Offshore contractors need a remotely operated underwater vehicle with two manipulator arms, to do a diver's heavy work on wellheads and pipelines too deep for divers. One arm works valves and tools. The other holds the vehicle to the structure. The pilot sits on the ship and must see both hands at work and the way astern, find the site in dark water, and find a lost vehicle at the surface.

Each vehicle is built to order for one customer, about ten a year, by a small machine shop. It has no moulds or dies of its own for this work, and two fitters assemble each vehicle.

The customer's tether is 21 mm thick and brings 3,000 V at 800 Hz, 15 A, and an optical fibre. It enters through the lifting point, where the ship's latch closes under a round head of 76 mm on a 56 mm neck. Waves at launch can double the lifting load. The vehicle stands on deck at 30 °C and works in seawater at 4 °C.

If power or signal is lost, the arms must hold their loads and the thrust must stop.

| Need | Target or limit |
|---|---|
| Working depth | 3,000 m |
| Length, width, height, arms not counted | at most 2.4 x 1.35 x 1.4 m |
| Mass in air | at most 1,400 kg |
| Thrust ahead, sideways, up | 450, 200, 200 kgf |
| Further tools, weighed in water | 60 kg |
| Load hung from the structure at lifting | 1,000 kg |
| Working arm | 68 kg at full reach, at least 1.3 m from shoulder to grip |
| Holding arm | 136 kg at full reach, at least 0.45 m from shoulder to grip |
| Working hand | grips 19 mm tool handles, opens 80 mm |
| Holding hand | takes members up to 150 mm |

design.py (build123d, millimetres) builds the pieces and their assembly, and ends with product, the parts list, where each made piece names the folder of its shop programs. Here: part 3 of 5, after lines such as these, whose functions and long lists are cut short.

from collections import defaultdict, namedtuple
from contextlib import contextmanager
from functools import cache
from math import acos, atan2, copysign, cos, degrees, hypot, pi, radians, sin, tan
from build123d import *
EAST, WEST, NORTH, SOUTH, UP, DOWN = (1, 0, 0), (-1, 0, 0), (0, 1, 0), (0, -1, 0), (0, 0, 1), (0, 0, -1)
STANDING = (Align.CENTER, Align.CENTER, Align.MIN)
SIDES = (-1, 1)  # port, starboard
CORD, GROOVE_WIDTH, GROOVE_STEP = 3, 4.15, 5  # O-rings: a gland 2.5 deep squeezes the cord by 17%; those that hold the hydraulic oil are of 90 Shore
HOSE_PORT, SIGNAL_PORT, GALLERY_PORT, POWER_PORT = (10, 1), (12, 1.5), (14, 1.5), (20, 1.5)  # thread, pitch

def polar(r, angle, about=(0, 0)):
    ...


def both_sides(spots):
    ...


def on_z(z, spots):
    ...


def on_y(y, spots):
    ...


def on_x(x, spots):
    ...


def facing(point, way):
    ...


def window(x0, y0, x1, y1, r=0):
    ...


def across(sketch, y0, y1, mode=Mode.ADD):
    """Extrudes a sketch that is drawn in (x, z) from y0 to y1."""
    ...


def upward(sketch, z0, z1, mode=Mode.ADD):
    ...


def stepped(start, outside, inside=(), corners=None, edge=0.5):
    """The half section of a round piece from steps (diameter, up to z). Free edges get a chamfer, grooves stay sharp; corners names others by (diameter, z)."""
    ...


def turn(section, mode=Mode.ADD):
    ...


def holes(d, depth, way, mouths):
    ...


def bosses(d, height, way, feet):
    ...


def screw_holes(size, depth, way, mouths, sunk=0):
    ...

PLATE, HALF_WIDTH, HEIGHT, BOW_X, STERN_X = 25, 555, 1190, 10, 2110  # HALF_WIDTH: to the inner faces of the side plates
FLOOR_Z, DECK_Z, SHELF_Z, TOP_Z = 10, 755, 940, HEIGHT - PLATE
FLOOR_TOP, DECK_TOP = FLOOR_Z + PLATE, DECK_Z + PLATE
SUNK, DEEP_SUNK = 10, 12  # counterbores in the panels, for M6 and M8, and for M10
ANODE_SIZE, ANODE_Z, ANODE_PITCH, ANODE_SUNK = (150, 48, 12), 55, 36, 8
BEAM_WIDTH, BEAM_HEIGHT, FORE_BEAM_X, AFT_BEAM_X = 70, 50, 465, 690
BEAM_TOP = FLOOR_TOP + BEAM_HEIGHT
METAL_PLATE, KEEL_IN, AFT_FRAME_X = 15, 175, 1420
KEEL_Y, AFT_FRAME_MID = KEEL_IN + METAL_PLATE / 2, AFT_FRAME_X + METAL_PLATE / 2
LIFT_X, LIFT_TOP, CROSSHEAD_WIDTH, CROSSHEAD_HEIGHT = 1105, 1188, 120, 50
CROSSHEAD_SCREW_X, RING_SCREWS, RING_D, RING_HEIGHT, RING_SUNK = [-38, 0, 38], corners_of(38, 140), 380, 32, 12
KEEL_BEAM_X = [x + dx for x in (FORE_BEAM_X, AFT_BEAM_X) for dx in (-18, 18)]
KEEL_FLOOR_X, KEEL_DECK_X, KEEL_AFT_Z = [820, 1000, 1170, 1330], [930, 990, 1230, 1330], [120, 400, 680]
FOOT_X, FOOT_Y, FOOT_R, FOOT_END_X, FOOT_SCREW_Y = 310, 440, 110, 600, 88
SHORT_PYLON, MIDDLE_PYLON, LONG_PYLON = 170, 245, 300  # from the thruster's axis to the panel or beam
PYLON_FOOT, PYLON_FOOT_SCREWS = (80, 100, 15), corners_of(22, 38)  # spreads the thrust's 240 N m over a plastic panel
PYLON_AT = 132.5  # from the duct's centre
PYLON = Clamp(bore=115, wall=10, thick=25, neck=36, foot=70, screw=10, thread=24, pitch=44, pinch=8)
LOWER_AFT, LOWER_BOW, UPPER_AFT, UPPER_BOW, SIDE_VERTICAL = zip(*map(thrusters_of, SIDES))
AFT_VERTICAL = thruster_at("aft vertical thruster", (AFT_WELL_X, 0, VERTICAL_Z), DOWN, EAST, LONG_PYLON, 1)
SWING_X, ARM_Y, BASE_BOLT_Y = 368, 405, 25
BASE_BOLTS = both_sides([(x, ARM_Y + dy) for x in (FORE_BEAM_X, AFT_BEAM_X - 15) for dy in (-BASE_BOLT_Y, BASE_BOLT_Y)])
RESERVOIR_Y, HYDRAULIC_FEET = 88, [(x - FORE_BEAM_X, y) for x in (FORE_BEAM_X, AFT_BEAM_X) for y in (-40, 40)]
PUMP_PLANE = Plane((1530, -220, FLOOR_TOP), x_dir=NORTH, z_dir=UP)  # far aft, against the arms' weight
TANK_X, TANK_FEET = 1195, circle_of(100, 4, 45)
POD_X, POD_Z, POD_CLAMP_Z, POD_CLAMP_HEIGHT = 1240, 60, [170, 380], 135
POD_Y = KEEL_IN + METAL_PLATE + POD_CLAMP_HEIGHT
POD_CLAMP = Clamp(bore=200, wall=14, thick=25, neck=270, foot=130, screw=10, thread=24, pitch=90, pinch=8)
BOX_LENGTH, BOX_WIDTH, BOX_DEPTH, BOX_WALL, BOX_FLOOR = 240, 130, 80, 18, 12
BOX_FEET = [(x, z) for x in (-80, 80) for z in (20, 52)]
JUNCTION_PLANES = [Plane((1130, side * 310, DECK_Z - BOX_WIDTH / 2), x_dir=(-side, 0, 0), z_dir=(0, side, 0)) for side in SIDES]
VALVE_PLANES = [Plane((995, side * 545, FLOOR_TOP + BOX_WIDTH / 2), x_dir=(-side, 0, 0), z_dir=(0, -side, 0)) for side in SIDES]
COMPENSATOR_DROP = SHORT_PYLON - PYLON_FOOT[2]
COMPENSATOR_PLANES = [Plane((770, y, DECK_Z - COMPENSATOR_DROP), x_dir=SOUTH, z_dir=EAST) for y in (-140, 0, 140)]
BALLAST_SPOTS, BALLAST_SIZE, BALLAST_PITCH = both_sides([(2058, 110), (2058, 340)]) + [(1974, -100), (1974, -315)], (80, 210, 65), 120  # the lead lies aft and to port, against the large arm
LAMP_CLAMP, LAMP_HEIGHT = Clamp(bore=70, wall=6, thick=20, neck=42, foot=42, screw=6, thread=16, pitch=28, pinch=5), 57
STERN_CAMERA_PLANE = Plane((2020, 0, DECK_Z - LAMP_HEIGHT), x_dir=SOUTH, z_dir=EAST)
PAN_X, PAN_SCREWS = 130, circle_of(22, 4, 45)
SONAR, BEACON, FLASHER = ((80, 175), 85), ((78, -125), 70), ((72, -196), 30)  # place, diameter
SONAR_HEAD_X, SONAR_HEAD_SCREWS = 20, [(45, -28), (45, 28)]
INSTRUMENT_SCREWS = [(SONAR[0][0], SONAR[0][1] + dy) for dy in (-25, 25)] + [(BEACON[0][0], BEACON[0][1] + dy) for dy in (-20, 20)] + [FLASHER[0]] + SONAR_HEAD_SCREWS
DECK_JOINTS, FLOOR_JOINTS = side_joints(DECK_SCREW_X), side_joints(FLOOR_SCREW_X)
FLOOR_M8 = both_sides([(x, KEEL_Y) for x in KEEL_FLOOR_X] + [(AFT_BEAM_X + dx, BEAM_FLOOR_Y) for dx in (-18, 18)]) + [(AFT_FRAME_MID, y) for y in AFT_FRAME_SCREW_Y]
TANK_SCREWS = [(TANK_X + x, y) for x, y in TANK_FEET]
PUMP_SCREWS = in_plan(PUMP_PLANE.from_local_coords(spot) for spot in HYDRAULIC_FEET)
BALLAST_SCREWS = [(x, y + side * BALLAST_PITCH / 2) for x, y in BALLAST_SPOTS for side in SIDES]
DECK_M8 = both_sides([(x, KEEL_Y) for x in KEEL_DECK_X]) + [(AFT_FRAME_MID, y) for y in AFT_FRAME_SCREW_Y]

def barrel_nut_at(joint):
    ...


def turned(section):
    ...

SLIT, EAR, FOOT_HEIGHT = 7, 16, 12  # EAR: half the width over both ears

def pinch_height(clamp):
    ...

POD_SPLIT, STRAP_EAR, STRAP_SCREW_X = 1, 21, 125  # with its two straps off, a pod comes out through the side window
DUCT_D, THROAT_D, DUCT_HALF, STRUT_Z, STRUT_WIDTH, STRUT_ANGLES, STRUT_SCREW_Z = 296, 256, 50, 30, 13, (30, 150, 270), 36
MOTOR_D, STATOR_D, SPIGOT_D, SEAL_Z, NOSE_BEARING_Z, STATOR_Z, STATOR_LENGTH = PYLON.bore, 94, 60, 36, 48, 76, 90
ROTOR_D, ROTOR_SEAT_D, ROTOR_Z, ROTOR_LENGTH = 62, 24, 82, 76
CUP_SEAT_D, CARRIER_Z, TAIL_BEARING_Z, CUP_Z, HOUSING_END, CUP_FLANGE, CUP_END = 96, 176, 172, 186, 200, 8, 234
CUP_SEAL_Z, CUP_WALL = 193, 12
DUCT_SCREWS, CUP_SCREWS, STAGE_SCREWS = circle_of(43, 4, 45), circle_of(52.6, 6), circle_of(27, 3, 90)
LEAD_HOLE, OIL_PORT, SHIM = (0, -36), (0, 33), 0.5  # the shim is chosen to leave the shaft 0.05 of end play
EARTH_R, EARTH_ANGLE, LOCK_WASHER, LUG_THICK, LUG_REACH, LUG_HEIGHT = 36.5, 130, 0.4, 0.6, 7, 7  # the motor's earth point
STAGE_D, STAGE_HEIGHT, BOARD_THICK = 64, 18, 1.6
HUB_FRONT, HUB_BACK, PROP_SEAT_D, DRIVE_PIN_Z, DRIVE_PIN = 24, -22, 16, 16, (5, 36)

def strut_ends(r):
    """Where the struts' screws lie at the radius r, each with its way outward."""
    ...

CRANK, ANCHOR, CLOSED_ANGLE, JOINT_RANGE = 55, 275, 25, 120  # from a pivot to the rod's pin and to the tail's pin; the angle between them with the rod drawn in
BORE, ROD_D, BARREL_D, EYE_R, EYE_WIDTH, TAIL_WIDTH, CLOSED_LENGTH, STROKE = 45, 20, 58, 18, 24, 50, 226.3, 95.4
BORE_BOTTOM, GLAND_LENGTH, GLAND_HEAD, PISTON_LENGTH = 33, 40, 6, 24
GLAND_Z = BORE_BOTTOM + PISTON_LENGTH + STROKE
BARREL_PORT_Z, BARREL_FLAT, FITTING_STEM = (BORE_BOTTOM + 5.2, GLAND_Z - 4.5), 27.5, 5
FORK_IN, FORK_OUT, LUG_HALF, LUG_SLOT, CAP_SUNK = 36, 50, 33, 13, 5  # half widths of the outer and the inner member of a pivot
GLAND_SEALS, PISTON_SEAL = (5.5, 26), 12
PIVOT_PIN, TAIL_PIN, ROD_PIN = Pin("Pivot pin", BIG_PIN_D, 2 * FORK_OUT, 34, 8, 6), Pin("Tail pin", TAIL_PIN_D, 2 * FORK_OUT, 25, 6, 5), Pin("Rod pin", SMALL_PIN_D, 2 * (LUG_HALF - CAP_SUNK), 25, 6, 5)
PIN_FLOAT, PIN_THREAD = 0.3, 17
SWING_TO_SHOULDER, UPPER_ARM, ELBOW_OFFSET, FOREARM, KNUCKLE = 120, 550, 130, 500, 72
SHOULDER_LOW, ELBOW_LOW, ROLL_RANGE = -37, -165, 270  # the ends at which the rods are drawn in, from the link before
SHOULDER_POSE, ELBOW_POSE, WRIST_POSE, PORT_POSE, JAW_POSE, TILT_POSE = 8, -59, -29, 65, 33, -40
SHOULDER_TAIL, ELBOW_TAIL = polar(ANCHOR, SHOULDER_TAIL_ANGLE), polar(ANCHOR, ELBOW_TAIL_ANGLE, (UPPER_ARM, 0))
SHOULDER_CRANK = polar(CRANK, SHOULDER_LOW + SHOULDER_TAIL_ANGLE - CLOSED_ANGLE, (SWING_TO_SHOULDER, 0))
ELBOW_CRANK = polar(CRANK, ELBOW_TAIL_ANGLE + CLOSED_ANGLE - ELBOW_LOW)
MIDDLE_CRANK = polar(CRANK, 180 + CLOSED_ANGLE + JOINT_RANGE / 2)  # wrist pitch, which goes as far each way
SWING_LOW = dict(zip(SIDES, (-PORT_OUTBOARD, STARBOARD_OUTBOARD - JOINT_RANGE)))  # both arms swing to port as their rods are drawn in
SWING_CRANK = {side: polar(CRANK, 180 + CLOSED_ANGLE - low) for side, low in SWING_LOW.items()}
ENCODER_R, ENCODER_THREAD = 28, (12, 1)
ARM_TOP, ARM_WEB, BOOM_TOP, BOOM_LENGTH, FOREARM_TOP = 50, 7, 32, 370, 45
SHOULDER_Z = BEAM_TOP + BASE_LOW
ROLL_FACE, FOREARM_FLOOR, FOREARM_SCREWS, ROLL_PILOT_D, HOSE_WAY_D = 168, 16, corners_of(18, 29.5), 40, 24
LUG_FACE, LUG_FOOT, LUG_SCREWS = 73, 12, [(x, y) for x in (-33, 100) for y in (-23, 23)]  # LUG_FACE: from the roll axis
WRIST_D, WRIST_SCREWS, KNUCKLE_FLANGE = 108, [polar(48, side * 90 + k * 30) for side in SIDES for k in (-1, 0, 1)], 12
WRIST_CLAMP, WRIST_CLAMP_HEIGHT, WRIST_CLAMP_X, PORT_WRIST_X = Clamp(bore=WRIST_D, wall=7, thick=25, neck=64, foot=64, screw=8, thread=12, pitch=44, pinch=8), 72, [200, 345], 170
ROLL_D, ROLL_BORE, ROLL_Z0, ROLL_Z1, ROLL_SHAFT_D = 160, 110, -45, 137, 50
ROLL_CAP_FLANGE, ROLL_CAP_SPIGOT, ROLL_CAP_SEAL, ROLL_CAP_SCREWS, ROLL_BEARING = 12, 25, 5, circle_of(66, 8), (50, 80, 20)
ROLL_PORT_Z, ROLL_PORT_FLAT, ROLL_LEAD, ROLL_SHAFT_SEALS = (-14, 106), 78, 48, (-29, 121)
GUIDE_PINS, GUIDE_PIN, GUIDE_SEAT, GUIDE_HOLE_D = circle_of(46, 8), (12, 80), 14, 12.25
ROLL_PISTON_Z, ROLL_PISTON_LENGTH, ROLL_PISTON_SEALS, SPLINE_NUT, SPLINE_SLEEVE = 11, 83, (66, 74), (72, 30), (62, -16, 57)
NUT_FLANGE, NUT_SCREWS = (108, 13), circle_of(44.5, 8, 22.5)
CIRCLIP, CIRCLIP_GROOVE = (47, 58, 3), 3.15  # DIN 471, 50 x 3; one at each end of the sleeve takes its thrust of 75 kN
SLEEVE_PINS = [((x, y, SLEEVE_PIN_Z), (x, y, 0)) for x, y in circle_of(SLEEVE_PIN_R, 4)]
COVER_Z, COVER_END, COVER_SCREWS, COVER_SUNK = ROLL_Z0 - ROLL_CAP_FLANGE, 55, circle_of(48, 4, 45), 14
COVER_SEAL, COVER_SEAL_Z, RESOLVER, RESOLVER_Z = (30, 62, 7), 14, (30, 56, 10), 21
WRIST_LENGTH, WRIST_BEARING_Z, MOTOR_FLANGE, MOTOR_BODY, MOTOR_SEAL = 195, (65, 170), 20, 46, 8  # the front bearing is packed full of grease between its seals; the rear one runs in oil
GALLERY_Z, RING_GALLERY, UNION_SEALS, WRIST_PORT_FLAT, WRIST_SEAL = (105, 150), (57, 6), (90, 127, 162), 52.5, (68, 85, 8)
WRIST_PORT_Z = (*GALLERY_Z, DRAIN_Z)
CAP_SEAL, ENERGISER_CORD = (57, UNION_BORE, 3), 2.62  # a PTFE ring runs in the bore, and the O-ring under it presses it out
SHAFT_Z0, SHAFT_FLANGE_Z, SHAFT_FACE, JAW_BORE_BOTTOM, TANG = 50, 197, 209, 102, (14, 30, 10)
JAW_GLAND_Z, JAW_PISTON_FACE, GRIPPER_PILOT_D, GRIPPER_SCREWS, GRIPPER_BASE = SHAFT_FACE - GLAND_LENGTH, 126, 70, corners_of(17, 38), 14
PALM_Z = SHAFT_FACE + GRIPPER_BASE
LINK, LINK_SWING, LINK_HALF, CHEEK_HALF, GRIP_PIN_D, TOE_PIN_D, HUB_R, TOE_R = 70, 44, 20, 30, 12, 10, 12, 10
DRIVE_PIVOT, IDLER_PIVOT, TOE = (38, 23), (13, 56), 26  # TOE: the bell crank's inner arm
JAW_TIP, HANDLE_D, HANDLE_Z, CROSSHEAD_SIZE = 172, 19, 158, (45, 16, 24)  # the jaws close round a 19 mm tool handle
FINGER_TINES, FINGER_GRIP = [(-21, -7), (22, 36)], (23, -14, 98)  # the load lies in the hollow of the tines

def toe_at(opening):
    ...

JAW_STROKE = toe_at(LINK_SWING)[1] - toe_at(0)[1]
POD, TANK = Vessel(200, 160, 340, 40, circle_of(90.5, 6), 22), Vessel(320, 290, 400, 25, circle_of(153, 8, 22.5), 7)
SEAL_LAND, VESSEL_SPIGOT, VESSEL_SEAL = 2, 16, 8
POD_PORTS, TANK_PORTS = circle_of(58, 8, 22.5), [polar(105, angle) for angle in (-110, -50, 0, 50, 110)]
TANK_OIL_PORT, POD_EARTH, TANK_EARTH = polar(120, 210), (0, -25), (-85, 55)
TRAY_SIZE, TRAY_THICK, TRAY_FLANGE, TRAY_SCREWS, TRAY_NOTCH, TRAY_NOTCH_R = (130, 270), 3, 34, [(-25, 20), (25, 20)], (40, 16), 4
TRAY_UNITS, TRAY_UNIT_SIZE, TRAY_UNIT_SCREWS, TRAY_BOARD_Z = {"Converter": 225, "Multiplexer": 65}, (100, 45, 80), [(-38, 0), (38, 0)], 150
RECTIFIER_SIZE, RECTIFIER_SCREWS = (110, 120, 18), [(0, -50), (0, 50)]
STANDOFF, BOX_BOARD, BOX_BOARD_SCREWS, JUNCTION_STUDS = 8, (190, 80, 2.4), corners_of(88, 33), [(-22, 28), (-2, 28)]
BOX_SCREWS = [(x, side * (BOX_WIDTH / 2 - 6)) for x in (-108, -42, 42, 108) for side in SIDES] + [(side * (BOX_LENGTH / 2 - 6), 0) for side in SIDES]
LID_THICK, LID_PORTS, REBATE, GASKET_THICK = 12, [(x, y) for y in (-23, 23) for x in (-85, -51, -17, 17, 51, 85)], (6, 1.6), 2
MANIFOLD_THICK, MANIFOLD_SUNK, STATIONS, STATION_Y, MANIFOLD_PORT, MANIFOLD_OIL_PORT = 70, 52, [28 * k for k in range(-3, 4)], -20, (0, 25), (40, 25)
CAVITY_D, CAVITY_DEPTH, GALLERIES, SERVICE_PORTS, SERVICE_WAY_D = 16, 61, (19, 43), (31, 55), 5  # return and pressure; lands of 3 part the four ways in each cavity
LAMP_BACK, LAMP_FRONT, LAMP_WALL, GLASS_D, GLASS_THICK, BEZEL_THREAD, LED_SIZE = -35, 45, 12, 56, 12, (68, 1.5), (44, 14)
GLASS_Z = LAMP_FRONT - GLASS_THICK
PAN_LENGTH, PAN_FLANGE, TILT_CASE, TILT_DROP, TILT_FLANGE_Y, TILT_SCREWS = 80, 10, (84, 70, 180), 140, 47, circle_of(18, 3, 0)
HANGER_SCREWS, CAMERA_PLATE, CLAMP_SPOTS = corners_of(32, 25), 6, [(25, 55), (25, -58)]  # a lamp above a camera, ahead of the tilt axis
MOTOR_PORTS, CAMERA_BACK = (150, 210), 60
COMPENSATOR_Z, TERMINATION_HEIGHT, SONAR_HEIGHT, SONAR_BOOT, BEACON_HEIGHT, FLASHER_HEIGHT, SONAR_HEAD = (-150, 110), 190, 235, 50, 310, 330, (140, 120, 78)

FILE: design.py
def make_rectifier():
    length, width, flange = RECTIFIER_SIZE
    with BuildPart() as unit:
        Box(length, width, flange, align=STANDING)
        Box(length, 80, 45, align=STANDING)
        screw_holes(6, flange, UP, on_z(0, RECTIFIER_SCREWS))
    return unit.part


def make_termination():
    return turned(stepped(-16, [(POWER_PORT[0], 0), (84, 140), (50, 160), (30, TERMINATION_HEIGHT)], corners={(84, 140): -8}))


def make_tray_unit():
    with BuildPart() as unit:
        Box(TRAY_UNIT_SIZE[0], TRAY_UNIT_SIZE[2], TRAY_UNIT_SIZE[1], align=STANDING)
        holes(5, 12, UP, on_z(0, TRAY_UNIT_SCREWS))
    return unit.part


def make_ballast():
    with BuildPart() as block:
        upward(window(-BALLAST_SIZE[0] / 2, -BALLAST_SIZE[1] / 2, BALLAST_SIZE[0] / 2, BALLAST_SIZE[1] / 2, 8), 0, BALLAST_SIZE[2])
        holes(10, 26, UP, [(0, side * BALLAST_PITCH / 2, 0) for side in SIDES])
    return block.part


def make_anode():
    length, width, thick = ANODE_SIZE
    with BuildPart() as anode:
        upward(window(-length / 2, -width / 2, length / 2, width / 2, 4), 0, thick)
        holes(ANODE_PITCH - 6, ANODE_SUNK, DOWN, [(k * ANODE_PITCH / 2, 0, thick) for k in (-3, -1, 1, 3)])
        screw_holes(8, thick, UP, [(side * ANODE_PITCH / 2, 0, 0) for side in SIDES])
    return anode.part


def make_camera():
    return turned(stepped(-CAMERA_BACK, [(40, -50), (LAMP_CLAMP.bore, 50), (78, 85)], [(0, 72), (46, 85)], {(78, 85): -4, (46, 85): -8}))


def standing_unit(section, screws):
    with BuildPart() as unit:
        turn(section)
        holes(6, 14, UP, on_z(0, screws))
    return unit.part


def instrument_feet(spot):
    return [(x - spot[0], y - spot[1]) for x, y in INSTRUMENT_SCREWS if hypot(x - spot[0], y - spot[1]) < 30]


def make_sonar():
    d = SONAR[1]
    return standing_unit(stepped(0, [(d, 40), (d - 5, 85), (d, 95), (d - 5, 115), (d, SONAR_HEIGHT)]), instrument_feet(SONAR[0]))


def make_sonar_boot():
    return turned(stepped(0, [(SONAR[1] - 6, SONAR_BOOT)], corners={(SONAR[1] - 6, SONAR_BOOT): 8}))


def make_beacon():
    return standing_unit(stepped(0, [(BEACON[1], BEACON_HEIGHT - 45), (BEACON[1] - 8, BEACON_HEIGHT)], corners={(BEACON[1] - 8, BEACON_HEIGHT): 10}), instrument_feet(BEACON[0]))


def make_flasher():
    return standing_unit(stepped(0, [(FLASHER[1], FLASHER_HEIGHT - 40), (FLASHER[1] - 6, FLASHER_HEIGHT)], corners={(FLASHER[1] - 6, FLASHER_HEIGHT): 11}), [(0, 0)])


def make_sonar_head():
    d, length, height = SONAR_HEAD
    with BuildPart() as head:
        bosses(d, length, EAST, [(0, 0, height)])
        upward(window(10, -42, 42, 42, 5), 0, height - 40)
        holes(d - 14, 3, EAST, [(0, 0, height)])
        holes(6, 14, UP, [(x - SONAR_HEAD_X, y, 0) for x, y in SONAR_HEAD_SCREWS])
    return head.part


def make_pan_case():
    with BuildPart() as case:
        turn(stepped(-PAN_LENGTH, [(66, 0)], [(30.2, -PAN_LENGTH + 30), (0, 0)]))
        holes(6, 14, DOWN, on_z(0, PAN_SCREWS))
    return case.part


def make_pan_output():
    with BuildPart() as output:
        upward(window(-TILT_CASE[0] / 2, -TILT_CASE[1] / 2, TILT_CASE[0] / 2, TILT_CASE[1] / 2, 8), 0, PAN_FLANGE - 0.2)
        bosses(30, PAN_FLANGE + 29.8, UP, [(0, 0, 0)])
        screw_holes(5, PAN_FLANGE, UP, on_z(0, HANGER_SCREWS))
    return output.part


def make_tilt_case():
    length, width, height = TILT_CASE
    with BuildPart() as case:
        across(window(-length / 2, TILT_DROP - height, length / 2, TILT_DROP, 3), -width / 2, width / 2)
        holes(30.2, width, NORTH, [(0, -width / 2, 0)])
        holes(5, 14, DOWN, on_z(TILT_DROP, HANGER_SCREWS))
    return case.part


def make_tilt_output():
    with BuildPart() as output:
        turn(stepped(-TILT_FLANGE_Y, [(50, -TILT_CASE[1] / 2 - 0.2), (30, TILT_CASE[1] / 2 + 0.2), (50, TILT_FLANGE_Y)], edge=0))
        holes(5, 2 * TILT_FLANGE_Y, UP, on_z(-TILT_FLANGE_Y, TILT_SCREWS))
    return output.part


# ======================================================================== where each copy sits, what it moves with, and how it goes in

FRAME = "frame"
HOVER = 566  # the gripper's tips are the lowest point
WORLD = Pos(0, 0, HOVER)
ALONG = Plane((0, 0, 0), x_dir=UP, z_dir=EAST).location  # lays a round piece's Z along a link's X
FLIP = Rot(180, 0, 0)
CYLINDER_BAR, ROLL_BAR = 207, 100
places, bodies, screws_used, rings_used = defaultdict(list), {FRAME: []}, {}, {}
joins, joints, loops, couples, drives, stops, tools, cables, steps = [], [], [], [], [], [], [], [], [[]]


def point(place, at=(0, 0, 0)):
    return [round(v, 3) for v in (WORLD * place * Pos(*at)).position]


def heading(place, way=UP):
    return [round(v, 6) for v in ((place * Pos(*way)).position - place.position).normalized()]


def pitched(angle):
    return Rot(0, -angle, 0)


def register(piece, body, place):
    places[piece].append(WORLD * place)
    name = f"{piece}-{len(places[piece])}"
    bodies.setdefault(body, []).append(name)
    return name


def step(names, way, travel):
    steps[-1].append({"put": names, "from": way, "travel": travel} if steps[-1] else {"put": names})


def put(piece, body, place, way=UP, travel=60):
    """One copy, which comes from the given way of its own coordinates."""
    name = register(piece, body, place)
    step([name], heading(place, way), travel)
    return name


def put_all(piece, body, spots, way=UP, travel=60):
    """Several copies: those that come the same way go in one step."""
    names, by_way = [register(piece, body, place) for place in spots], defaultdict(list)
    for name, place in zip(names, spots):
        by_way[tuple(round(v, 4) + 0.0 for v in heading(place, way))].append(name)
    for direction, together in by_way.items():
        step(together, list(direction), travel)
    return names


def put_by_path(piece, body, place, seen_in, moves):
    """One copy that comes round a corner; moves are (way, length) from its place outward."""
    name = register(piece, body, place)
    steps[-1].append({"put": [name], "path": [[round(length * v, 4) for v in heading(seen_in, way)] for way, length in moves]})
    return name

def put_unit(parts, way=UP, travel=60):
    """The fixed and the moving part of one bought unit, each as (piece, body, place)."""
    names = [register(*part) for part in parts]
    step(names, heading(parts[0][2], way), travel)
    return names


@contextmanager
def group(name, place, way=UP, travel=200):
    """What is put inside is built on the bench, and goes in as one."""
    steps.append([])
    yield
    built = steps.pop()
    steps[-1].append({"group": name, "steps": built})
    first = len(steps[-1]) == 1
    steps[-1].append({"put": ["@" + name]} if first else {"put": ["@" + name], "from": heading(place, way), "travel": travel})


def screws(size, length, body, place, seats, way=UP, head="Screw"):
    """Socket screws whose heads bear at seats and face the given way. All go in with thread locker."""
    piece = f"{head} M{size}x{length}"
    screws_used[piece] = (size, length)
    return put_all(piece, body, [place * facing(tuple(seat), way) for seat in seats], travel=length + 2)


def washer_screws(size, length, place, seats, way=UP, wide=False):
    """Screws whose captive washers bear on the plastic frame. They are drawn up lightly, M8 to 4 N m."""
    screws(size, length, FRAME, place, seats, way, "Wide washer screw" if wide else "Washer screw")


def o_ring(bore, body, place, z, travel=30, way=UP):
    rings_used[f"O-ring {bore}x{CORD}"] = bore
    return put(f"O-ring {bore}x{CORD}", body, place * Pos(0, 0, z), way, travel)


def join(a, b, how):
    joins.extend([one, b, how] for one in ([a] if isinstance(a, str) else a))


def joint(name, kind, on, moves, place, axis=UP, span=None):
    joints.append({"name": name, "type": kind, "on": on, "moves": moves, "at": point(place), "axis": heading(place, axis), **({"range": [round(v, 2) for v in span]} if span else {})})


def oil_joint(name, on, moves, place, axis, span):
    """A hinge that follows its cylinder: the piston's stroke turns it through span, 120 degrees, and the stroke's ends are its stops."""
    joint(name, "hinge", on, moves, place, axis)  # it doesn't turn all round: range, stops and drive stand with the cylinder's stroke
    joints[-1]["degrees_by_stroke"] = list(span)


def stroke_for(name, angle):
    """How far a joint's cylinder goes out from the drawn pose to turn it by angle."""
    low = next(one for one in joints if one["name"] == name)["degrees_by_stroke"][0]
    length = lambda turned_by: (CRANK ** 2 + ANCHOR ** 2 - 2 * CRANK * ANCHOR * cos(radians(CLOSED_ANGLE + turned_by - low))) ** 0.5
    return round(length(angle) - length(0), 1)


def arm_move(**angles):
    return {name.replace("_", " ") + " stroke": stroke_for(name.replace("_", " "), angle) for name, angle in angles.items()}


def drive(name, by, rated, peak, speed):
    drives.append({"joint": name, "by": by, "rated": rated, "peak": peak, "speed": speed})


def bearing(size, inner, outer, place, shaft, way=UP, travel=30):
    """Presses a bearing onto its shaft, and returns its outer ring."""
    rings = put_unit([(f"Bearing {size} inner ring", inner, place), (f"Bearing {size} outer ring", outer, place)], way, travel)
    join(rings[0], shaft, "press")  # a ring that a lock nut sets is only a push fit
    return rings[1]


def pinch(clamp, body, place, ring, held):
    screws(clamp.pinch, 30, body, place, [(EAR, pinch_height(clamp), 0)], EAST)
    join(held, ring, "clamp")


EARTH_POINT = Rot(0, 0, EARTH_ANGLE) * Pos(EARTH_R, 0, CUP_Z)


def earth_point(place):
    """The washer's teeth bite through to bare metal."""
    put("Lock washer M3", FRAME, place, travel=25)
    put("Earth lug", FRAME, place * Pos(0, 0, LOCK_WASHER), travel=25)
    screws(3, 6, FRAME, place, [(0, 0, LOCK_WASHER + LUG_THICK)])


def thruster_unit(thruster):
    """Builds a thruster on the bench, and slides it into its pylon's ring."""
    place, rotor = thruster.plane.location, thruster.name + " rotor"
    at = lambda z: place * Pos(0, 0, z)
    with group(thruster.name, place, DOWN, 190):
        housing = put("Motor housing", FRAME, place)
        join(put("Shaft seal", FRAME, at(SEAL_Z), DOWN, 15), housing, "press")
        stator = put("Thruster stator", FRAME, at(STATOR_Z), travel=130)
        join(stator, housing, "glue")
        with group(rotor, place, UP, 250):
            shaft = put("Propeller shaft", rotor, place)
            magnets = put("Thruster rotor", rotor, at(ROTOR_Z), travel=105)
            join(magnets, shaft, "press")
            for z in (NOSE_BEARING_Z + 12, NOSE_BEARING_Z):
                join(bearing("6004", rotor, FRAME, at(z), shaft, DOWN, 120), housing, "press")
            tail_ring = bearing("6002", rotor, FRAME, at(TAIL_BEARING_Z), shaft)
        put("Shim", FRAME, at(TAIL_BEARING_Z + 9.05), travel=35)
        join(tail_ring, put("Bearing carrier", FRAME, place, travel=35), "press")
        earth_point(place * EARTH_POINT)
        put("Power stage", FRAME, at(CUP_Z), travel=30)
        put("Node board", FRAME, at(CUP_Z + STAGE_HEIGHT), travel=15)
        screws(3, 25, FRAME, place, on_z(CUP_Z + STAGE_HEIGHT + BOARD_THICK, STAGE_SCREWS))
        with group(thruster.name + " cup", place, UP, 50):
            put("End cup", FRAME, place)
            o_ring(CUP_SEAT_D - GROOVE_STEP, FRAME, place, CUP_SEAL_Z, 12, DOWN)
        screws(4, 16, FRAME, place, on_z(HOUSING_END + CUP_FLANGE, CUP_SCREWS))
        put("Oil nipple", FRAME, at(CUP_END) * Pos(*OIL_PORT), travel=15)
        put("Power connector", FRAME, at(CUP_END), travel=20)
        put("Duct spider", FRAME, place, DOWN, 110)
        screws(5, 30, FRAME, place, on_z(STRUT_Z, DUCT_SCREWS), DOWN)
        join(put_by_path("Drive pin", rotor, place * facing((-DRIVE_PIN[1] / 2, 0, DRIVE_PIN_Z), EAST), place, [(EAST, 40), (DOWN, 90)]), shaft, "press")
        put("Right propeller" if thruster.hand > 0 else "Left propeller", rotor, place, DOWN, 90)
        put("Washer M12", rotor, at(HUB_BACK) * FLIP, travel=90)
        put("Stop nut M12", rotor, at(HUB_BACK - 2.5) * FLIP, travel=90)
        put("Upright duct" if thruster in (*SIDE_VERTICAL, AFT_VERTICAL) else "Duct", FRAME, place, DOWN, 110)
        for mouth, way in strut_ends(DUCT_D / 2):
            screws(5, 30, FRAME, place, [mouth], way, head="Countersunk screw")
    joint(thruster.name, "hinge", FRAME, rotor, place)
    drive(thruster.name, [stator, magnets], 14, 24, 9600)  # direct drive: 14 N m turn the propeller at 1550 rpm, for 80 kgf in the duct
    return housing


def pylon_place(thruster):
    flipped = thruster in SIDE_VERTICAL and thruster.plane.origin.Y > 0  # its pinch screw faces the arch
    return thruster.plane.offset(PYLON_AT).location * Rot(0, 180 * flipped, 0)


def pylon(thruster):
    """Stands a thruster's pylon on the aft beam, or with a foot on a plastic panel."""
    place, height = pylon_place(thruster), thruster.pylon
    if thruster in LOWER_BOW:
        name = put("Beam pylon", FRAME, place, NORTH, 10)
        screws(10, 70, FRAME, place, [(side * PYLON.pitch / 2, -height - BEAM_HEIGHT, 0) for side in SIDES], SOUTH)
        return name
    foot = place * Plane((0, -height, 0), x_dir=EAST, z_dir=NORTH).location
    with group(thruster.name + " pylon", place, NORTH, 10):
        name = put({SHORT_PYLON: "Short pylon", MIDDLE_PYLON: "Middle pylon", LONG_PYLON: "Long pylon"}[height], FRAME, place)
        put("Pylon foot", FRAME, foot, DOWN, 10)
        screws(10, 35, FRAME, foot, [(side * PYLON.pitch / 2, 0, 0) for side in SIDES], DOWN, "Countersunk screw")
    washer_screws(8, 30, foot, on_z(SUNK - PLATE, PYLON_FOOT_SCREWS), DOWN)
    return name


def mount_thruster(thruster, ring=None):
    ring = ring or pylon(thruster)
    pinch(PYLON, FRAME, pylon_place(thruster), ring, thruster_unit(thruster))


def pin(kind, body, place, spot=(0, 0)):
    """A headed pin along Y, closed by a cap and a countersunk screw."""
    axis = place * facing((spot[0], kind.grip / 2, spot[1]), SOUTH)
    put(kind.name, body, axis, DOWN, kind.grip + 5)
    put("Pivot cap" if kind is PIVOT_PIN else "Pin cap", body, axis * Pos(0, 0, kind.grip + PIN_FLOAT), travel=10)
    screws(kind.screw, 20, body, axis, [(0, 0, kind.grip + PIN_FLOAT + kind.cap)], head="Countersunk screw")


def bushes(body, lug, place, encoder):
    for side in SIDES:
        join(put("Pivot bush", body, place * facing((0, side * LUG_HALF, 0), (0, side, 0)), travel=25), lug, "press")
    if encoder:
        join(put("Encoder ring", body, place * facing((0, LUG_HALF, 0), NORTH), travel=8), lug, "glue")


def encoder_head(body, place, x):
    put("Encoder head", body, place * facing((x, FORK_OUT, 0), NORTH), travel=20)


def gland_and_piston(rod_body, barrel_body, gland_place, piston_place, stop_tube=False):
    """Threads a gland onto a rod, and screws the piston on behind it; thread locker seals and holds the piston's thread. Returns the gland, what lands on it, and the piston."""
    with group(f"{rod_body} gland", gland_place, DOWN, 190):
        gland = put("Gland", barrel_body, gland_place)
        o_ring(BORE - GROOVE_STEP, barrel_body, gland_place, GLAND_SEALS[0], 10, DOWN)
        o_ring(ROD_D - 1, barrel_body, gland_place, GLAND_SEALS[1], 20)
    tube = stop_tube and put("Stop tube", rod_body, piston_place * Pos(0, 0, PISTON_LENGTH), DOWN, 50)
    piston = put("Piston", rod_body, piston_place, DOWN, 30)
    o_ring(BORE - GROOVE_STEP, rod_body, piston_place, PISTON_SEAL, 16, DOWN)
    return gland, tube or piston, piston


def cylinder(name, outer, inner, place, tail, crank, ports_side):
    """A cylinder from the tail pin on the outer member of a pivot to the crank of the inner one; both are (x, z) of place. Returns the place of its barrel."""
    barrel, rod, reach = f"{name} barrel", f"{name} rod", hypot(crank[0] - tail[0], crank[1] - tail[1])
    way = Vector(crank[0] - tail[0], 0, crank[1] - tail[1])
    across_it = Vector(-way.Z, 0, way.X) * (ports_side if way.X > 0 else -ports_side)
    axis = place * Plane((tail[0], 0, tail[1]), x_dir=across_it, z_dir=way).location
    out = reach - CLOSED_LENGTH
    with group(f"{name} cylinder", axis, DOWN, 60):
        rod_copy = put("Piston rod", rod, axis * Pos(0, 0, out))
        join(put("Rod bush", rod, axis * facing((0, 0, reach), NORTH), travel=30), rod_copy, "press")
        gland, _, piston = gland_and_piston(rod, barrel, axis * Pos(0, 0, GLAND_Z), axis * Pos(0, 0, BORE_BOTTOM + out))
        barrel_copy = put("Cylinder barrel", barrel, axis, DOWN, 170)
        join(put("Tail sleeve", barrel, axis * facing((0, 0, 0), NORTH), travel=55), barrel_copy, "press")
        put_all("Banjo", barrel, [axis * facing((BARREL_FLAT, 0, z), EAST) for z in BARREL_PORT_Z], travel=10)
    pin(ROD_PIN, inner, place, crank)
    joint(f"{name} tail", "hinge", outer, barrel, axis, NORTH)
    joint(f"{name} stroke", "slide", barrel, rod, axis, UP, (-out, STROKE - out))
    stops.extend({"joint": f"{name} stroke", "at": round(at, 2), "between": [piston, end]} for at, end in ((-out, barrel_copy), (STROKE - out, gland)))
    loops.append({"between": [rod, inner], "at": point(axis, (0, 0, reach)), "axis": heading(axis, NORTH)})
    lifts = name.endswith(("shoulder", "elbow"))  # these lift by pushing; the others work both ways
    drive(f"{name} stroke", [barrel_copy, piston], 31000 if lifts else 25000, 32900, 25)  # 207 bar push 32.9 kN and pull 26.4 kN, less 5% for the seals; lock valves hold it
    return axis


def seen_from(place, other, spot):
    """The point (x, z) of other, as (x, z) of place."""
    at = (place.inverse() * other * Pos(spot[0], 0, spot[1])).position
    return at.X, at.Z


def gripper_pin(body, place, spot):
    axis = place * facing((spot[0], CHEEK_HALF, spot[1]), SOUTH)
    name = put("Gripper pin", body, axis, DOWN, 2 * CHEEK_HALF + 8)
    join(put("E-clip", body, axis * Pos(0, 0, 2 * CHEEK_HALF + 0.4), WEST, 16), name, "snap")


def wrist(name, carrier, place, parallel, clamps=()):
    """Housing, motor, shaft and gripper; place is the housing's rear face."""
    hand, rod = f"{name} hand", f"{name} jaw rod"
    at = lambda z: place * Pos(0, 0, z)
    palm, drawn = at(PALM_Z), toe_at(JAW_POSE)[1] - toe_at(0)[1]
    housing = put("Wrist housing", carrier, place)
    for clamp, way in zip(clamps, (DOWN, UP)):
        pinch(WRIST_CLAMP, carrier, clamp, put("Wrist clamp", carrier, clamp, way), housing)
    put_all("Banjo", carrier, [place * facing((-WRIST_PORT_FLAT, 0, z), WEST) for z in WRIST_PORT_Z], travel=10)
    with group(f"{name} wrist shaft", place, UP, 160):
        shaft = put("Wrist shaft", hand, place)
        join(put("Wrist seal", carrier, at(WRIST_LENGTH - WRIST_SEAL[2] - 1), DOWN, 150), housing, "press")
        join(bearing("6912", hand, carrier, at(WRIST_BEARING_Z[1]), shaft, DOWN, 140), housing, "press")
        for z in UNION_SEALS[::-1]:
            put("Seal energiser", hand, at(z), DOWN, z - SHAFT_Z0 + 5)
            put("Rotary cap seal", hand, at(z - CAP_SEAL[2] / 2), DOWN, z - SHAFT_Z0 + 5)  # stretched on over a sleeve, then sized
        with group(rod, place, UP, 120):
            rod_copy = put("Jaw rod", rod, at(drawn))
            gland, tube, piston = gland_and_piston(rod, hand, at(JAW_GLAND_Z), at(JAW_PISTON_FACE - PISTON_LENGTH + drawn), stop_tube=True)
            join(tube, rod_copy, "glue")
    join(bearing("6912", hand, carrier, at(WRIST_BEARING_Z[0]), shaft, DOWN, 85), housing, "press")
    put("Lock nut KM12", hand, at(WRIST_BEARING_Z[0]) * FLIP, travel=70)
    with group(f"{name} wrist motor", place, DOWN, 70):
        motor = put_unit([("Wrist motor", carrier, place), ("Wrist motor shaft", hand, place)])
        o_ring(85 - GROOVE_STEP, carrier, place, MOTOR_SEAL, 60)
    put_all("Banjo", carrier, [place * facing((*polar(WRIST_PORT_FLAT, angle), -MOTOR_FLANGE / 2), (*polar(1, angle), 0)) for angle in MOTOR_PORTS], travel=10)
    put("Parallel gripper body" if parallel else "Finger gripper body", hand, palm, travel=60)
    screws(8, 25, hand, palm, on_z(0, GRIPPER_SCREWS))
    joint(f"{name} wrist roll", "hinge", carrier, hand, place)
    drive(f"{name} wrist roll", motor, 205, 250, 210)  # 80 cm3 a turn at 207 bar
    joint(f"{name} jaws", "slide", hand, rod, place, UP, (-drawn, JAW_STROKE - drawn))
    stops.extend({"joint": f"{name} jaws", "at": round(at_end, 2), "between": pair} for at_end, pair in ((-drawn, [piston, shaft]), (JAW_STROKE - drawn, [tube, gland])))
    drive(f"{name} jaws", [shaft, piston], 25000, 26400, 8)
    for k, side in enumerate((palm, palm * Rot(0, 0, 180)), 1):
        link, idler, jaw = (f"{name} {what} {k}" for what in ("link" if parallel else "finger", "idler", "jaw"))
        hub = side * Pos(DRIVE_PIVOT[0], 0, DRIVE_PIVOT[1])
        crank_place = hub * Rot(0, JAW_POSE - LINK_SWING / 2, 0)
        crank = put("Drive link" if parallel else "Finger", link, crank_place, heading(Rot(0, LINK_SWING / 2 - JAW_POSE, 0), EAST), 50)
        toe = toe_at(JAW_POSE)
        join(put("Toe pin", link, side * facing((toe[0], -LINK_HALF, toe[1]), NORTH), travel=55), crank, "press")
        gripper_pin(hand, side, DRIVE_PIVOT)
        joint(link, "hinge", hand, link, hub, NORTH)
        loops.append({"between": [rod, link], "type": "slot", "at": point(side, (toe[0], 0, toe[1])), "axis": heading(side, NORTH), "along": heading(side, EAST)})
        grip = crank, point(crank_place, FINGER_GRIP)
        if parallel:
            dx, dz = polar(LINK, 90 - JAW_POSE)
            heel = side * Pos(IDLER_PIVOT[0], 0, IDLER_PIVOT[1])
            put("Idler link", idler, heel * Rot(0, JAW_POSE, 0), travel=40)
            gripper_pin(hand, side, IDLER_PIVOT)
            jaw_place = side * Pos(dx, 0, dz - LINK)
            grip = put("Parallel jaw", jaw, jaw_place, travel=70), point(jaw_place, (HANDLE_D / 2 - 2, 0, HANDLE_Z))
            for x, z in (DRIVE_PIVOT, IDLER_PIVOT):
                gripper_pin(jaw, side, (x + dx, z + dz))
            joint(idler, "hinge", hand, idler, heel, NORTH)
            joint(jaw, "hinge", link, jaw, hub * Pos(dx, 0, dz), NORTH)
            loops.append({"between": [idler, jaw], "at": point(heel, (dx, 0, dz)), "axis": heading(side, NORTH)})
    tools.append({"on": grip[0], "at": grip[1], "payload_kg": 68 if parallel else 136})


def roll_actuator(place, elbow, forearm):
    piston_body, travel = "roll piston", ROLL_LEAD * ROLL_RANGE / 360
    at = lambda z: place * Pos(0, 0, z)
    front, rear = at(ROLL_Z1) * FLIP, at(ROLL_Z0)
    shaft = put("Roll shaft", forearm, place)
    join(put("Roll seal", forearm, at(ROLL_Z1 + ROLL_CAP_FLANGE), DOWN, 250), shaft, "press")
    front_ring = bearing("32010", forearm, elbow, front * Pos(0, 0, -ROLL_CAP_FLANGE), shaft, UP, 240)
    o_ring(ROLL_SHAFT_D - GROOVE_STEP, forearm, place, ROLL_SHAFT_SEALS[1], 210, DOWN)
    front_cap = put("Roll cap", elbow, front, travel=240)
    join(front_ring, front_cap, "press")
    o_ring(ROLL_BORE - GROOVE_STEP, elbow, front, ROLL_CAP_SEAL)
    with group(piston_body, place, DOWN, 180):
        piston = put("Roll piston", piston_body, at(ROLL_PISTON_Z))
        o_ring(ROLL_BORE - GROOVE_STEP, piston_body, at(ROLL_PISTON_Z), ROLL_PISTON_SEALS[0])
        o_ring(ROLL_SHAFT_D - 1, piston_body, at(ROLL_PISTON_Z), ROLL_PISTON_SEALS[1])
    join(put("Circlip", forearm, at(SPLINE_SLEEVE[2]), DOWN, 155), shaft, "snap")
    nut, sleeve = put_unit([("Spline nut", piston_body, at(ROLL_PISTON_Z)), ("Spline sleeve", forearm, place)], DOWN, 150)
    screws(8, 25, piston_body, at(ROLL_PISTON_Z), on_z(-NUT_FLANGE[1], NUT_SCREWS), DOWN, "Countersunk screw")
    join(put_all("Sleeve pin", forearm, [place * facing(foot, way) for foot, way in SLEEVE_PINS], travel=20), shaft, "press")
    join(put("Circlip", forearm, at(SPLINE_SLEEVE[1] - CIRCLIP[2]), DOWN, 80), shaft, "snap")
    o_ring(ROLL_SHAFT_D - GROOVE_STEP, forearm, place, ROLL_SHAFT_SEALS[0], 60, DOWN)
    housing = put("Roll housing", elbow, place, DOWN, 230)
    with group("roll rear cap", rear, DOWN, 140):
        cap = put("Roll cap", elbow, rear)
        o_ring(ROLL_BORE - GROOVE_STEP, elbow, rear, ROLL_CAP_SEAL)
        join(put_all("Guide pin", elbow, [rear * Pos(x, y, ROLL_CAP_SPIGOT - GUIDE_SEAT) for x, y in GUIDE_PINS], travel=20), cap, "press")
    for end in (front, rear):
        screws(8, 25, elbow, end, on_z(-ROLL_CAP_FLANGE, ROLL_CAP_SCREWS), DOWN)
    join(bearing("32010", forearm, elbow, rear * Pos(0, 0, -ROLL_CAP_FLANGE), shaft, DOWN, 50), cap, "press")
    cover = at(COVER_Z) * FLIP
    put("Lock nut KM10", forearm, cover, travel=30)
    seal = put("Cover seal", elbow, cover * Pos(0, 0, COVER_SEAL_Z), travel=25)
    rotor, stator = put_unit([("Resolver rotor", forearm, cover * Pos(0, 0, RESOLVER_Z)), ("Resolver stator", elbow, cover * Pos(0, 0, RESOLVER_Z))], travel=20)
    join(rotor, shaft, "press")
    lid = put("Sensor cover", elbow, cover * Rot(0, 0, 90), travel=40)  # on a film of flange sealant
    join(stator, lid, "glue")
    join(seal, lid, "press")
    screws(5, 50, elbow, cover, on_z(COVER_END - COVER_SUNK, COVER_SCREWS))
    put_all("Banjo", elbow, [place * facing((0, ROLL_PORT_FLAT, z), NORTH) for z in ROLL_PORT_Z], travel=10)
    joint("forearm roll", "hinge", elbow, forearm, place, UP, (-ROLL_RANGE / 2, ROLL_RANGE / 2))
    joint("roll piston", "slide", elbow, piston_body, place, UP, (-travel / 2, travel / 2))
    couples.append({"follows": "forearm roll", "drive": "roll piston", "ratio": 360 / ROLL_LEAD, "between": [sleeve, nut], "unit": True})
    stops.extend({"joint": "roll piston", "at": end * travel / 2, "between": pair} for end, pair in zip(SIDES, ([nut, cap], [piston, front_cap])))
    drive("roll piston", [housing, piston], 71000, 75000, 6)  # its valve holds it to 100 bar; on a lead of 48, at 65% efficiency, it gives 350 N m


def arm(side):
    """Builds an arm from the swing yoke outward. Returns the places that its hoses pass."""
    name, large = ("starboard", True) if side > 0 else ("port", False)
    pose, yoke_body, upper = SHOULDER_POSE if large else PORT_POSE, f"{name} yoke", "upper arm" if large else "port boom"
    swing = Pos(SWING_X, side * ARM_Y, SHOULDER_Z) * Rot(0, 0, 180)
    base, shoulder = swing * Rot(90, 0, 0), swing * Pos(SWING_TO_SHOULDER, 0, 0) * pitched(pose)
    at = dict(swing=swing, base=base, shoulder=shoulder)
    with group(f"{name} arm", swing, UP, 120):
        yoke = put("Swing yoke" if large else "Port swing yoke", yoke_body, swing)
        bushes(yoke_body, yoke, base, large)
        bushes(yoke_body, yoke, shoulder, large)
        at["swing cylinder"] = cylinder(f"{name} swing", FRAME, yoke_body, base, (-ANCHOR, 0), SWING_CRANK[side], -1)
        at["shoulder cylinder"] = cylinder(f"{name} shoulder", upper, yoke_body, shoulder, SHOULDER_TAIL, seen_from(shoulder, swing, SHOULDER_CRANK), 1 if large else -1)
        put("Arm base", FRAME, base, travel=140)
        pin(PIVOT_PIN, FRAME, base)
        pin(TAIL_PIN, FRAME, base, (-ANCHOR, 0))
        oil_joint(f"{name} swing", FRAME, yoke_body, swing, DOWN, (SWING_LOW[side], SWING_LOW[side] + JOINT_RANGE))
        oil_joint(f"{name} shoulder", yoke_body, upper, shoulder, SOUTH, (SHOULDER_LOW - pose, SHOULDER_LOW + JOINT_RANGE - pose))
        if large:
            put("Upper arm", upper, shoulder, travel=140)
        else:
            next(one for one in joints if one["name"] == "port swing stroke")["after"] = arm_move(port_shoulder=10 - pose)  # it is stowed inside the frame, and swings once it is lowered
            at["wrist"] = place = shoulder * Pos(PORT_WRIST_X, 0, BOOM_TOP + WRIST_CLAMP_HEIGHT) * ALONG * Rot(0, 0, -90)
            clamps = [shoulder * Plane((x, 0, BOOM_TOP + WRIST_CLAMP_HEIGHT), x_dir=NORTH, z_dir=EAST).location for x in WRIST_CLAMP_X]
            with group("port boom", shoulder, EAST, 340):
                put("Port boom", upper, shoulder)
                with group("port wrist", shoulder, UP, 40):
                    wrist(name, upper, place, False, clamps)
                    screws(6, 30, upper, place, on_z(-MOTOR_FLANGE, WRIST_SCREWS), DOWN)
                for clamp in clamps:
                    screws(8, 16, upper, clamp, [(k * WRIST_CLAMP.pitch / 2, -WRIST_CLAMP_HEIGHT - ARM_WEB, 0) for k in SIDES], SOUTH)
        pin(PIVOT_PIN, upper, shoulder)
        pin(TAIL_PIN, upper, shoulder, SHOULDER_TAIL)
        if large:
            at["elbow"] = elbow = shoulder * Pos(UPPER_ARM, 0, 0) * pitched(ELBOW_POSE)
            at["roll"] = roll = elbow * Pos(0, 0, ELBOW_OFFSET) * ALONG
            at["forearm"] = forearm = elbow * Pos(FOREARM, 0, ELBOW_OFFSET)
            knuckle = forearm * pitched(WRIST_POSE)
            at["wrist"] = place = knuckle * Pos(KNUCKLE + MOTOR_FLANGE, 0, 0) * ALONG * Rot(0, 0, 180)
            with group("forearm and hand", shoulder, EAST, 360):
                roll_actuator(roll, "elbow", "forearm")
                lug = put("Elbow lug", "elbow", elbow, DOWN, 20)
                screws(8, 25, "elbow", elbow, on_z(ELBOW_OFFSET - LUG_FACE - LUG_FOOT, LUG_SCREWS), DOWN)
                bushes("elbow", lug, elbow, True)
                put("Forearm", "forearm", forearm, EAST, 20)
                screws(10, 30, "forearm", forearm, on_x(ROLL_FACE + FOREARM_FLOOR - FOREARM, FOREARM_SCREWS), EAST)
                with group("starboard wrist", forearm, DOWN, 130):
                    wrist(name, "wrist", place, True)
                    lug = put("Wrist knuckle", "wrist", knuckle, WEST, 20)
                    screws(6, 45, "wrist", place, on_z(-MOTOR_FLANGE - KNUCKLE_FLANGE, WRIST_SCREWS), DOWN)
                    bushes("wrist", lug, knuckle, True)
                    at["wrist cylinder"] = cylinder("wrist pitch", "forearm", "wrist", forearm, (-ANCHOR, 0), seen_from(forearm, knuckle, MIDDLE_CRANK), -1)
                pin(PIVOT_PIN, "forearm", forearm)
                pin(TAIL_PIN, "forearm", forearm, (-ANCHOR, 0))
                encoder_head("forearm", forearm, -ENCODER_R)
                at["elbow cylinder"] = cylinder("elbow", upper, "elbow", shoulder, ELBOW_TAIL, seen_from(shoulder, elbow, ELBOW_CRANK), -1)
            pin(PIVOT_PIN, upper, shoulder, (UPPER_ARM, 0))
            pin(TAIL_PIN, upper, shoulder, ELBOW_TAIL)
            encoder_head(FRAME, base, -ENCODER_R)
            for x in (ENCODER_R, UPPER_ARM - ENCODER_R):
                encoder_head(upper, shoulder, x)
            oil_joint("elbow", upper, "elbow", elbow, SOUTH, (ELBOW_LOW - ELBOW_POSE, ELBOW_LOW + JOINT_RANGE - ELBOW_POSE))
            oil_joint("wrist pitch", "forearm", "wrist", forearm, SOUTH, (-JOINT_RANGE / 2 - WRIST_POSE, JOINT_RANGE / 2 - WRIST_POSE))
    screws(12, 65, FRAME, Location(), on_z(FLOOR_TOP, [(x, y) for x, y in BASE_BOLTS if y * side > 0]), DOWN)
    return at


def close_vessel(vessel, cap, place, name, way_in, fill):
    """Fits out an end cap on the bench, pushes it into its tube and screws it down."""
    with group(name, place, UP, way_in):
        put(cap, FRAME, place)
        o_ring(vessel.bore + SEAL_LAND - GROOVE_STEP, FRAME, place, -VESSEL_SEAL, 12, DOWN)
        fill(place)
    screws(6, 30, FRAME, place, on_z(vessel.cap - vessel.sunk, vessel.screws))


def fit_transformer(place):
    put("Transformer", FRAME, place * Pos(0, 0, -VESSEL_SPIGOT) * FLIP, travel=30)


def fit_rectifier(place):
    under = place * Pos(0, 0, -VESSEL_SPIGOT) * FLIP
    put("Rectifier", FRAME, under, travel=10)
    screws(6, 30, FRAME, under, on_z(RECTIFIER_SIZE[2], RECTIFIER_SCREWS))
    put_all("Power connector", FRAME, [place * Pos(x, y, TANK.cap) for x, y in TANK_PORTS], travel=20)
    put("Tether termination", FRAME, place * Pos(LIFT_X - TANK_X, 0, TANK.cap), travel=25)
    put("Oil nipple", FRAME, place * Pos(*TANK_OIL_PORT, TANK.cap), travel=15)
    earth_point(place * Pos(*TANK_EARTH, -VESSEL_SPIGOT) * FLIP)


def fit_tray(place):
    tray = place * Pos(0, 0, -VESSEL_SPIGOT)
    put_all("Signal connector", FRAME, [place * Pos(x, y, POD.cap) for x, y in POD_PORTS], travel=20)
    earth_point(tray * Pos(*POD_EARTH) * FLIP)
    put("Card tray", FRAME, tray, DOWN, 10)
    screws(6, 16, FRAME, tray, on_z(-TRAY_THICK, TRAY_SCREWS), DOWN)
    for unit, z in TRAY_UNITS.items():
        put(unit, FRAME, tray * Plane((0, 0, -z), x_dir=EAST, z_dir=SOUTH).location, travel=10)
        screws(5, 12, FRAME, tray, [(x, TRAY_THICK, -z) for x, _ in TRAY_UNIT_SCREWS], NORTH)
    board = tray * Plane((0, TRAY_THICK, -TRAY_BOARD_Z), x_dir=WEST, z_dir=NORTH).location
    mount_board("Node board", board, STAGE_SCREWS)


def mount_board(board, place, spots, thick=BOARD_THICK):
    put_all("Standoff", FRAME, [place * Pos(x, y, 0) for x, y in spots], travel=10)
    put(board, FRAME, place * Pos(0, 0, STANDOFF), travel=70)
    screws(3, 6, FRAME, place, on_z(STANDOFF + thick, spots))


PORT_FUNCTIONS, ROLL_STATION, LID_OIL_PORT = 4, 3, 10  # counted from the bow


def oil_box(plane, name, manifold):
    place = plane.location
    rim = place * Pos(0, 0, BOX_DEPTH)
    with group(name, place, SOUTH, 10):
        put("Oil box", FRAME, place)
        mount_board("Valve board" if manifold else "Junction board", place * Pos(0, 0, BOX_FLOOR), BOX_BOARD_SCREWS, BOX_BOARD[2])
        put("Box gasket", FRAME, rim * Pos(0, 0, -REBATE[1]), travel=10)
        if manifold:
            with group(name + " manifold", place, UP, 50):
                put("Manifold", FRAME, rim)
                for station, x in enumerate(STATIONS):
                    x, spare = x * plane.x_dir.X, plane.origin.Y < 0 and station >= PORT_FUNCTIONS
                    put("Roll valve" if plane.origin.Y > 0 and station == ROLL_STATION else "Cartridge valve", FRAME, rim * Pos(x, STATION_Y, 0) * FLIP, travel=65)
                    put_all("Port plug" if spare else "Hose nipple", FRAME, [rim * facing((x, -BOX_WIDTH / 2, z), SOUTH) for z in SERVICE_PORTS], travel=12)
                for z, aft in zip(GALLERIES, SIDES):  # the return leaves toward the bow, the pressure comes from the stern
                    for piece, end in (("Supply nipple", aft * plane.x_dir.X), ("Gallery plug", -aft * plane.x_dir.X)):
                        put(piece, FRAME, rim * facing((end * BOX_LENGTH / 2, STATION_Y, z), (end, 0, 0)), travel=14)
                put("Signal connector", FRAME, rim * Pos(*MANIFOLD_PORT, MANIFOLD_THICK), travel=15)
                put("Oil nipple", FRAME, rim * Pos(*MANIFOLD_OIL_PORT, MANIFOLD_THICK), travel=15)
        else:
            with group(name + " lid", place, UP, 20):
                put("Junction lid", FRAME, rim)
                earth_point(rim * FLIP)
                spots = [rim * Pos(x * plane.x_dir.X, y, LID_THICK) for x, y in LID_PORTS]
                put("Oil nipple", FRAME, spots.pop(LID_OIL_PORT), travel=15)
                put_all("Signal connector", FRAME, spots, travel=15)
        screws(5, 30 if manifold else 25, FRAME, rim, on_z(MANIFOLD_THICK - MANIFOLD_SUNK if manifold else LID_THICK, BOX_SCREWS))
    washer_screws(6, 25, place, on_y(BOX_WIDTH / 2 + PLATE - SUNK, BOX_FEET), NORTH)

def lamp(body, place):
    """A lamp in its clamp, whose foot is toward -Y."""
    housing = put("Lamp housing", body, place)
    join(put("LED module", body, place * Pos(0, 0, GLASS_Z - LED_SIZE[1] - 2), travel=35), housing, "glue")
    o_ring(GLASS_D - 1, body, place, GLASS_Z + 5, 12)
    put("Lamp glass", body, place * Pos(0, 0, GLASS_Z), travel=20)
    put("Lamp bezel", body, place, travel=25)
    put("Signal connector", body, place * Pos(0, 0, LAMP_BACK) * FLIP, travel=15)
    wire(place, (0, 0, LAMP_BACK + 11), (0, 0, GLASS_Z - LED_SIZE[1] - 2), d=2, body=body, cores=2)
    pinch(LAMP_CLAMP, body, place, put("Lamp clamp", body, place, DOWN, 80), housing)


def camera(body, place):
    name = put("Camera", body, place)
    pinch(LAMP_CLAMP, body, place, put("Lamp clamp", body, place, DOWN, 80), name)


def clamped(unit, name, body, place, through, length):
    with group(name, place, NORTH, 8):
        unit(body, place)
    screws(6, length, body, place, [(side * LAMP_CLAMP.pitch / 2, -LAMP_HEIGHT - through, 0) for side in SIDES], SOUTH, "Washer screw" if body == FRAME else "Screw")


PAN = Pos(PAN_X, 0, DECK_Z) * Rot(0, 0, 180)
TILT = PAN * Pos(0, 0, -PAN_LENGTH - PAN_FLANGE - TILT_DROP)


def platform_place(side, spot):
    """Of a lamp or camera on the tilting platform."""
    return TILT * pitched(TILT_POSE) * Plane((spot[0], side * (TILT_FLANGE_Y + CAMERA_PLATE + LAMP_HEIGHT), spot[1]), x_dir=(0, 0, -side), z_dir=EAST).location


def camera_platform():
    pan_body, tilt_body, tilted = "pan head", "camera platform", TILT * pitched(TILT_POSE)
    with group("camera platform", PAN, DOWN, 20):
        tilt = put_unit([("Tilt rotator", pan_body, TILT), ("Tilt rotator shaft", tilt_body, tilted * Rot(90, 0, 0))])
        pan = put_unit([("Pan rotator", FRAME, PAN), ("Pan rotator flange", pan_body, TILT * Pos(0, 0, TILT_DROP))], travel=15)
        screws(5, 20, pan_body, TILT, on_z(TILT_DROP + PAN_FLANGE - 0.2, HANGER_SCREWS))
        for side in SIDES:
            plate = tilted * Rot(90, 0, 0) * Pos(0, 0, -side * TILT_FLANGE_Y - CAMERA_PLATE * (side > 0))
            with group(f"camera plate {side}", tilted, (0, side, 0), 20):
                put("Camera plate", tilt_body, plate)
                for unit, spot in zip((lamp, camera), CLAMP_SPOTS):
                    clamped(unit, f"platform {unit.__name__} {side}", tilt_body, platform_place(side, spot), CAMERA_PLATE, 20)
            screws(5, 16, tilt_body, tilted, on_y(side * (TILT_FLANGE_Y + CAMERA_PLATE), TILT_SCREWS), (0, side, 0))
    joint("camera pan", "hinge", FRAME, pan_body, PAN, UP, (-85, 85))  # both actuators have their stops inside
    joint("camera tilt", "hinge", pan_body, tilt_body, TILT, SOUTH, (-90 - TILT_POSE, 60 - TILT_POSE))
    drive("camera pan", pan, 20, 27, 25)
    drive("camera tilt", tilt, 20, 27, 25)


def panel(piece, place, panel_joints=(), way=UP, travel=30):
    """A panel with its barrel nuts."""
    with group(piece.lower(), place, way, travel):
        put(piece, FRAME, place)
        put_all("Barrel nut", FRAME, [place * Pos(*barrel_nut_at(one)) * Rot(0, 0, degrees(atan2(one[1][1], one[1][0]))) for one in panel_joints], travel=30)


def joint_screws(place, panel_joints):
    for way in sorted({way for _, way in panel_joints}):
        seats = [(x - way[0] * (PLATE - SUNK), y - way[1] * (PLATE - SUNK), PLATE / 2) for (x, y), other in panel_joints if other == way]
        washer_screws(8, 55, place, seats, (-way[0], -way[1], 0))


def athwart(x):
    return Plane.YZ.offset(x).location


def build_lower_frame():
    here, under = Location(), FLOOR_Z + SUNK
    panel("Floor", Pos(0, 0, FLOOR_Z), FLOOR_JOINTS)
    put("Aft beam", FRAME, Pos(AFT_BEAM_X, 0, FLOOR_TOP))
    put("Aft frame", FRAME, athwart(AFT_FRAME_X), NORTH)
    put_all("Keel plate", FRAME, [Plane.XZ.offset(y).location for y in (KEEL_IN, -KEEL_IN - METAL_PLATE)], NORTH)
    washer_screws(8, 35, here, on_z(under, FLOOR_M8), DOWN, wide=True)
    screws(8, 35, FRAME, here, [(AFT_FRAME_X + METAL_PLATE, side * KEEL_Y, z) for side in SIDES for z in KEEL_AFT_Z], EAST)
    put("Fore beam", FRAME, Pos(FORE_BEAM_X, 0, FLOOR_TOP), DOWN)
    screws(8, 70, FRAME, here, on_z(FLOOR_TOP, both_sides([(x, KEEL_Y) for x in KEEL_BEAM_X])), DOWN)
    for side in SIDES:
        foot = Pos(FOOT_X, side * FOOT_Y, FLOOR_Z)
        put("Foot", FRAME, foot, DOWN)
        washer_screws(8, 35, foot, [(FORE_BEAM_X - FOOT_X, k * FOOT_SCREW_Y, SUNK) for k in SIDES], DOWN, wide=True)


def pod_head(side):
    return Pos(POD_X, side * POD_Y, POD_Z + POD.cap + POD.length)


TANK_HEAD = Pos(TANK_X, 0, FLOOR_TOP + TANK.cap + TANK.length)


def fit_equipment():
    here = Location()
    for side in SIDES:
        tube = pod_head(side) * Pos(0, 0, -POD.length)
        clamps = [Plane((POD_X, side * POD_Y, z), x_dir=(-side, 0, 0), z_dir=DOWN).location for z in POD_CLAMP_Z]
        for clamp in clamps:
            put("Pod saddle", FRAME, clamp, NORTH, 20)
            screws(10, 35, FRAME, clamp, [(k * POD_CLAMP.pitch / 2, -POD_CLAMP_HEIGHT - METAL_PLATE, 0) for k in SIDES], SOUTH)
        with group(f"pod {side}", clamps[0], NORTH, 110):
            name = put("Pod tube", FRAME, tube)
            close_vessel(POD, "Pod bottom", tube * FLIP, f"pod bottom {side}", 25, lambda place: None)
            close_vessel(POD, "Pod head", pod_head(side), f"pod head {side}", 300, fit_tray)
        for clamp in clamps:
            join(name, put("Pod strap", FRAME, clamp, NORTH, 110), "clamp")
            screws(POD_CLAMP.pinch, 35, FRAME, clamp, [(k * STRAP_SCREW_X, STRAP_EAR, 0) for k in SIDES], NORTH)
    with group("transformer tank", here, UP, 1200):
        tube = TANK_HEAD * Pos(0, 0, -TANK.length)
        put("Tank tube", FRAME, tube)
        close_vessel(TANK, "Tank bottom", tube * FLIP, "tank bottom", 340, fit_transformer)
        close_vessel(TANK, "Tank head", TANK_HEAD, "tank head", 70, fit_rectifier)
    put_all("Trim weight", FRAME, [Pos(x, y, FLOOR_TOP) for x, y in BALLAST_SPOTS], EAST, 180)
    put("Hydraulic pump set", FRAME, PUMP_PLANE.location, travel=200)
    washer_screws(10, 35, here, on_z(FLOOR_Z + DEEP_SUNK, TANK_SCREWS + BALLAST_SCREWS + PUMP_SCREWS), DOWN)
    reservoir = Pos(FORE_BEAM_X, RESERVOIR_Y, BEAM_TOP)
    put("Oil reservoir", FRAME, reservoir, travel=200)
    screws(10, 70, FRAME, reservoir, on_z(-BEAM_HEIGHT, HYDRAULIC_FEET), DOWN)
    for side, plane in zip(SIDES, VALVE_PLANES):
        oil_box(plane, f"valve pack {side}", True)


def fit_deck():
    here, over = Location(), DECK_TOP - SUNK
    panel("Deck", Pos(0, 0, DECK_Z), DECK_JOINTS, travel=450)
    washer_screws(8, 35, here, on_z(over, DECK_M8), wide=True)
    for thruster in UPPER_AFT + UPPER_BOW:
        mount_thruster(thruster)
    for plane in COMPENSATOR_PLANES:
        place = plane.location
        with group(f"compensator {plane.origin.Y:g}", place, NORTH, 10):
            name = put("Compensator", FRAME, place)
            pinch(PYLON, FRAME, place, put("Short pylon", FRAME, place, DOWN, 180), name)
        washer_screws(10, 35, place, [(side * PYLON.pitch / 2, DEEP_SUNK - PLATE - COMPENSATOR_DROP, 0) for side in SIDES], SOUTH)
    for side, plane in zip(SIDES, JUNCTION_PLANES):
        oil_box(plane, f"junction box {side}", False)
    clamped(camera, "stern camera", FRAME, STERN_CAMERA_PLANE.location, PLATE - SUNK, 30)
    lift = Pos(LIFT_X, 0, LIFT_TOP)
    with group("lift point", here, UP, 130):
        put("Crosshead", FRAME, lift)
        put("Lift bullet", FRAME, lift, travel=70)
        put("Lock nut KM10", FRAME, lift * Pos(0, 0, -CROSSHEAD_HEIGHT) * FLIP, travel=20)
    for side in SIDES:
        screws(12, 35, FRAME, lift, [(x, side * (KEEL_IN + METAL_PLATE), -CROSSHEAD_HEIGHT / 2) for x in CROSSHEAD_SCREW_X], (0, side, 0))
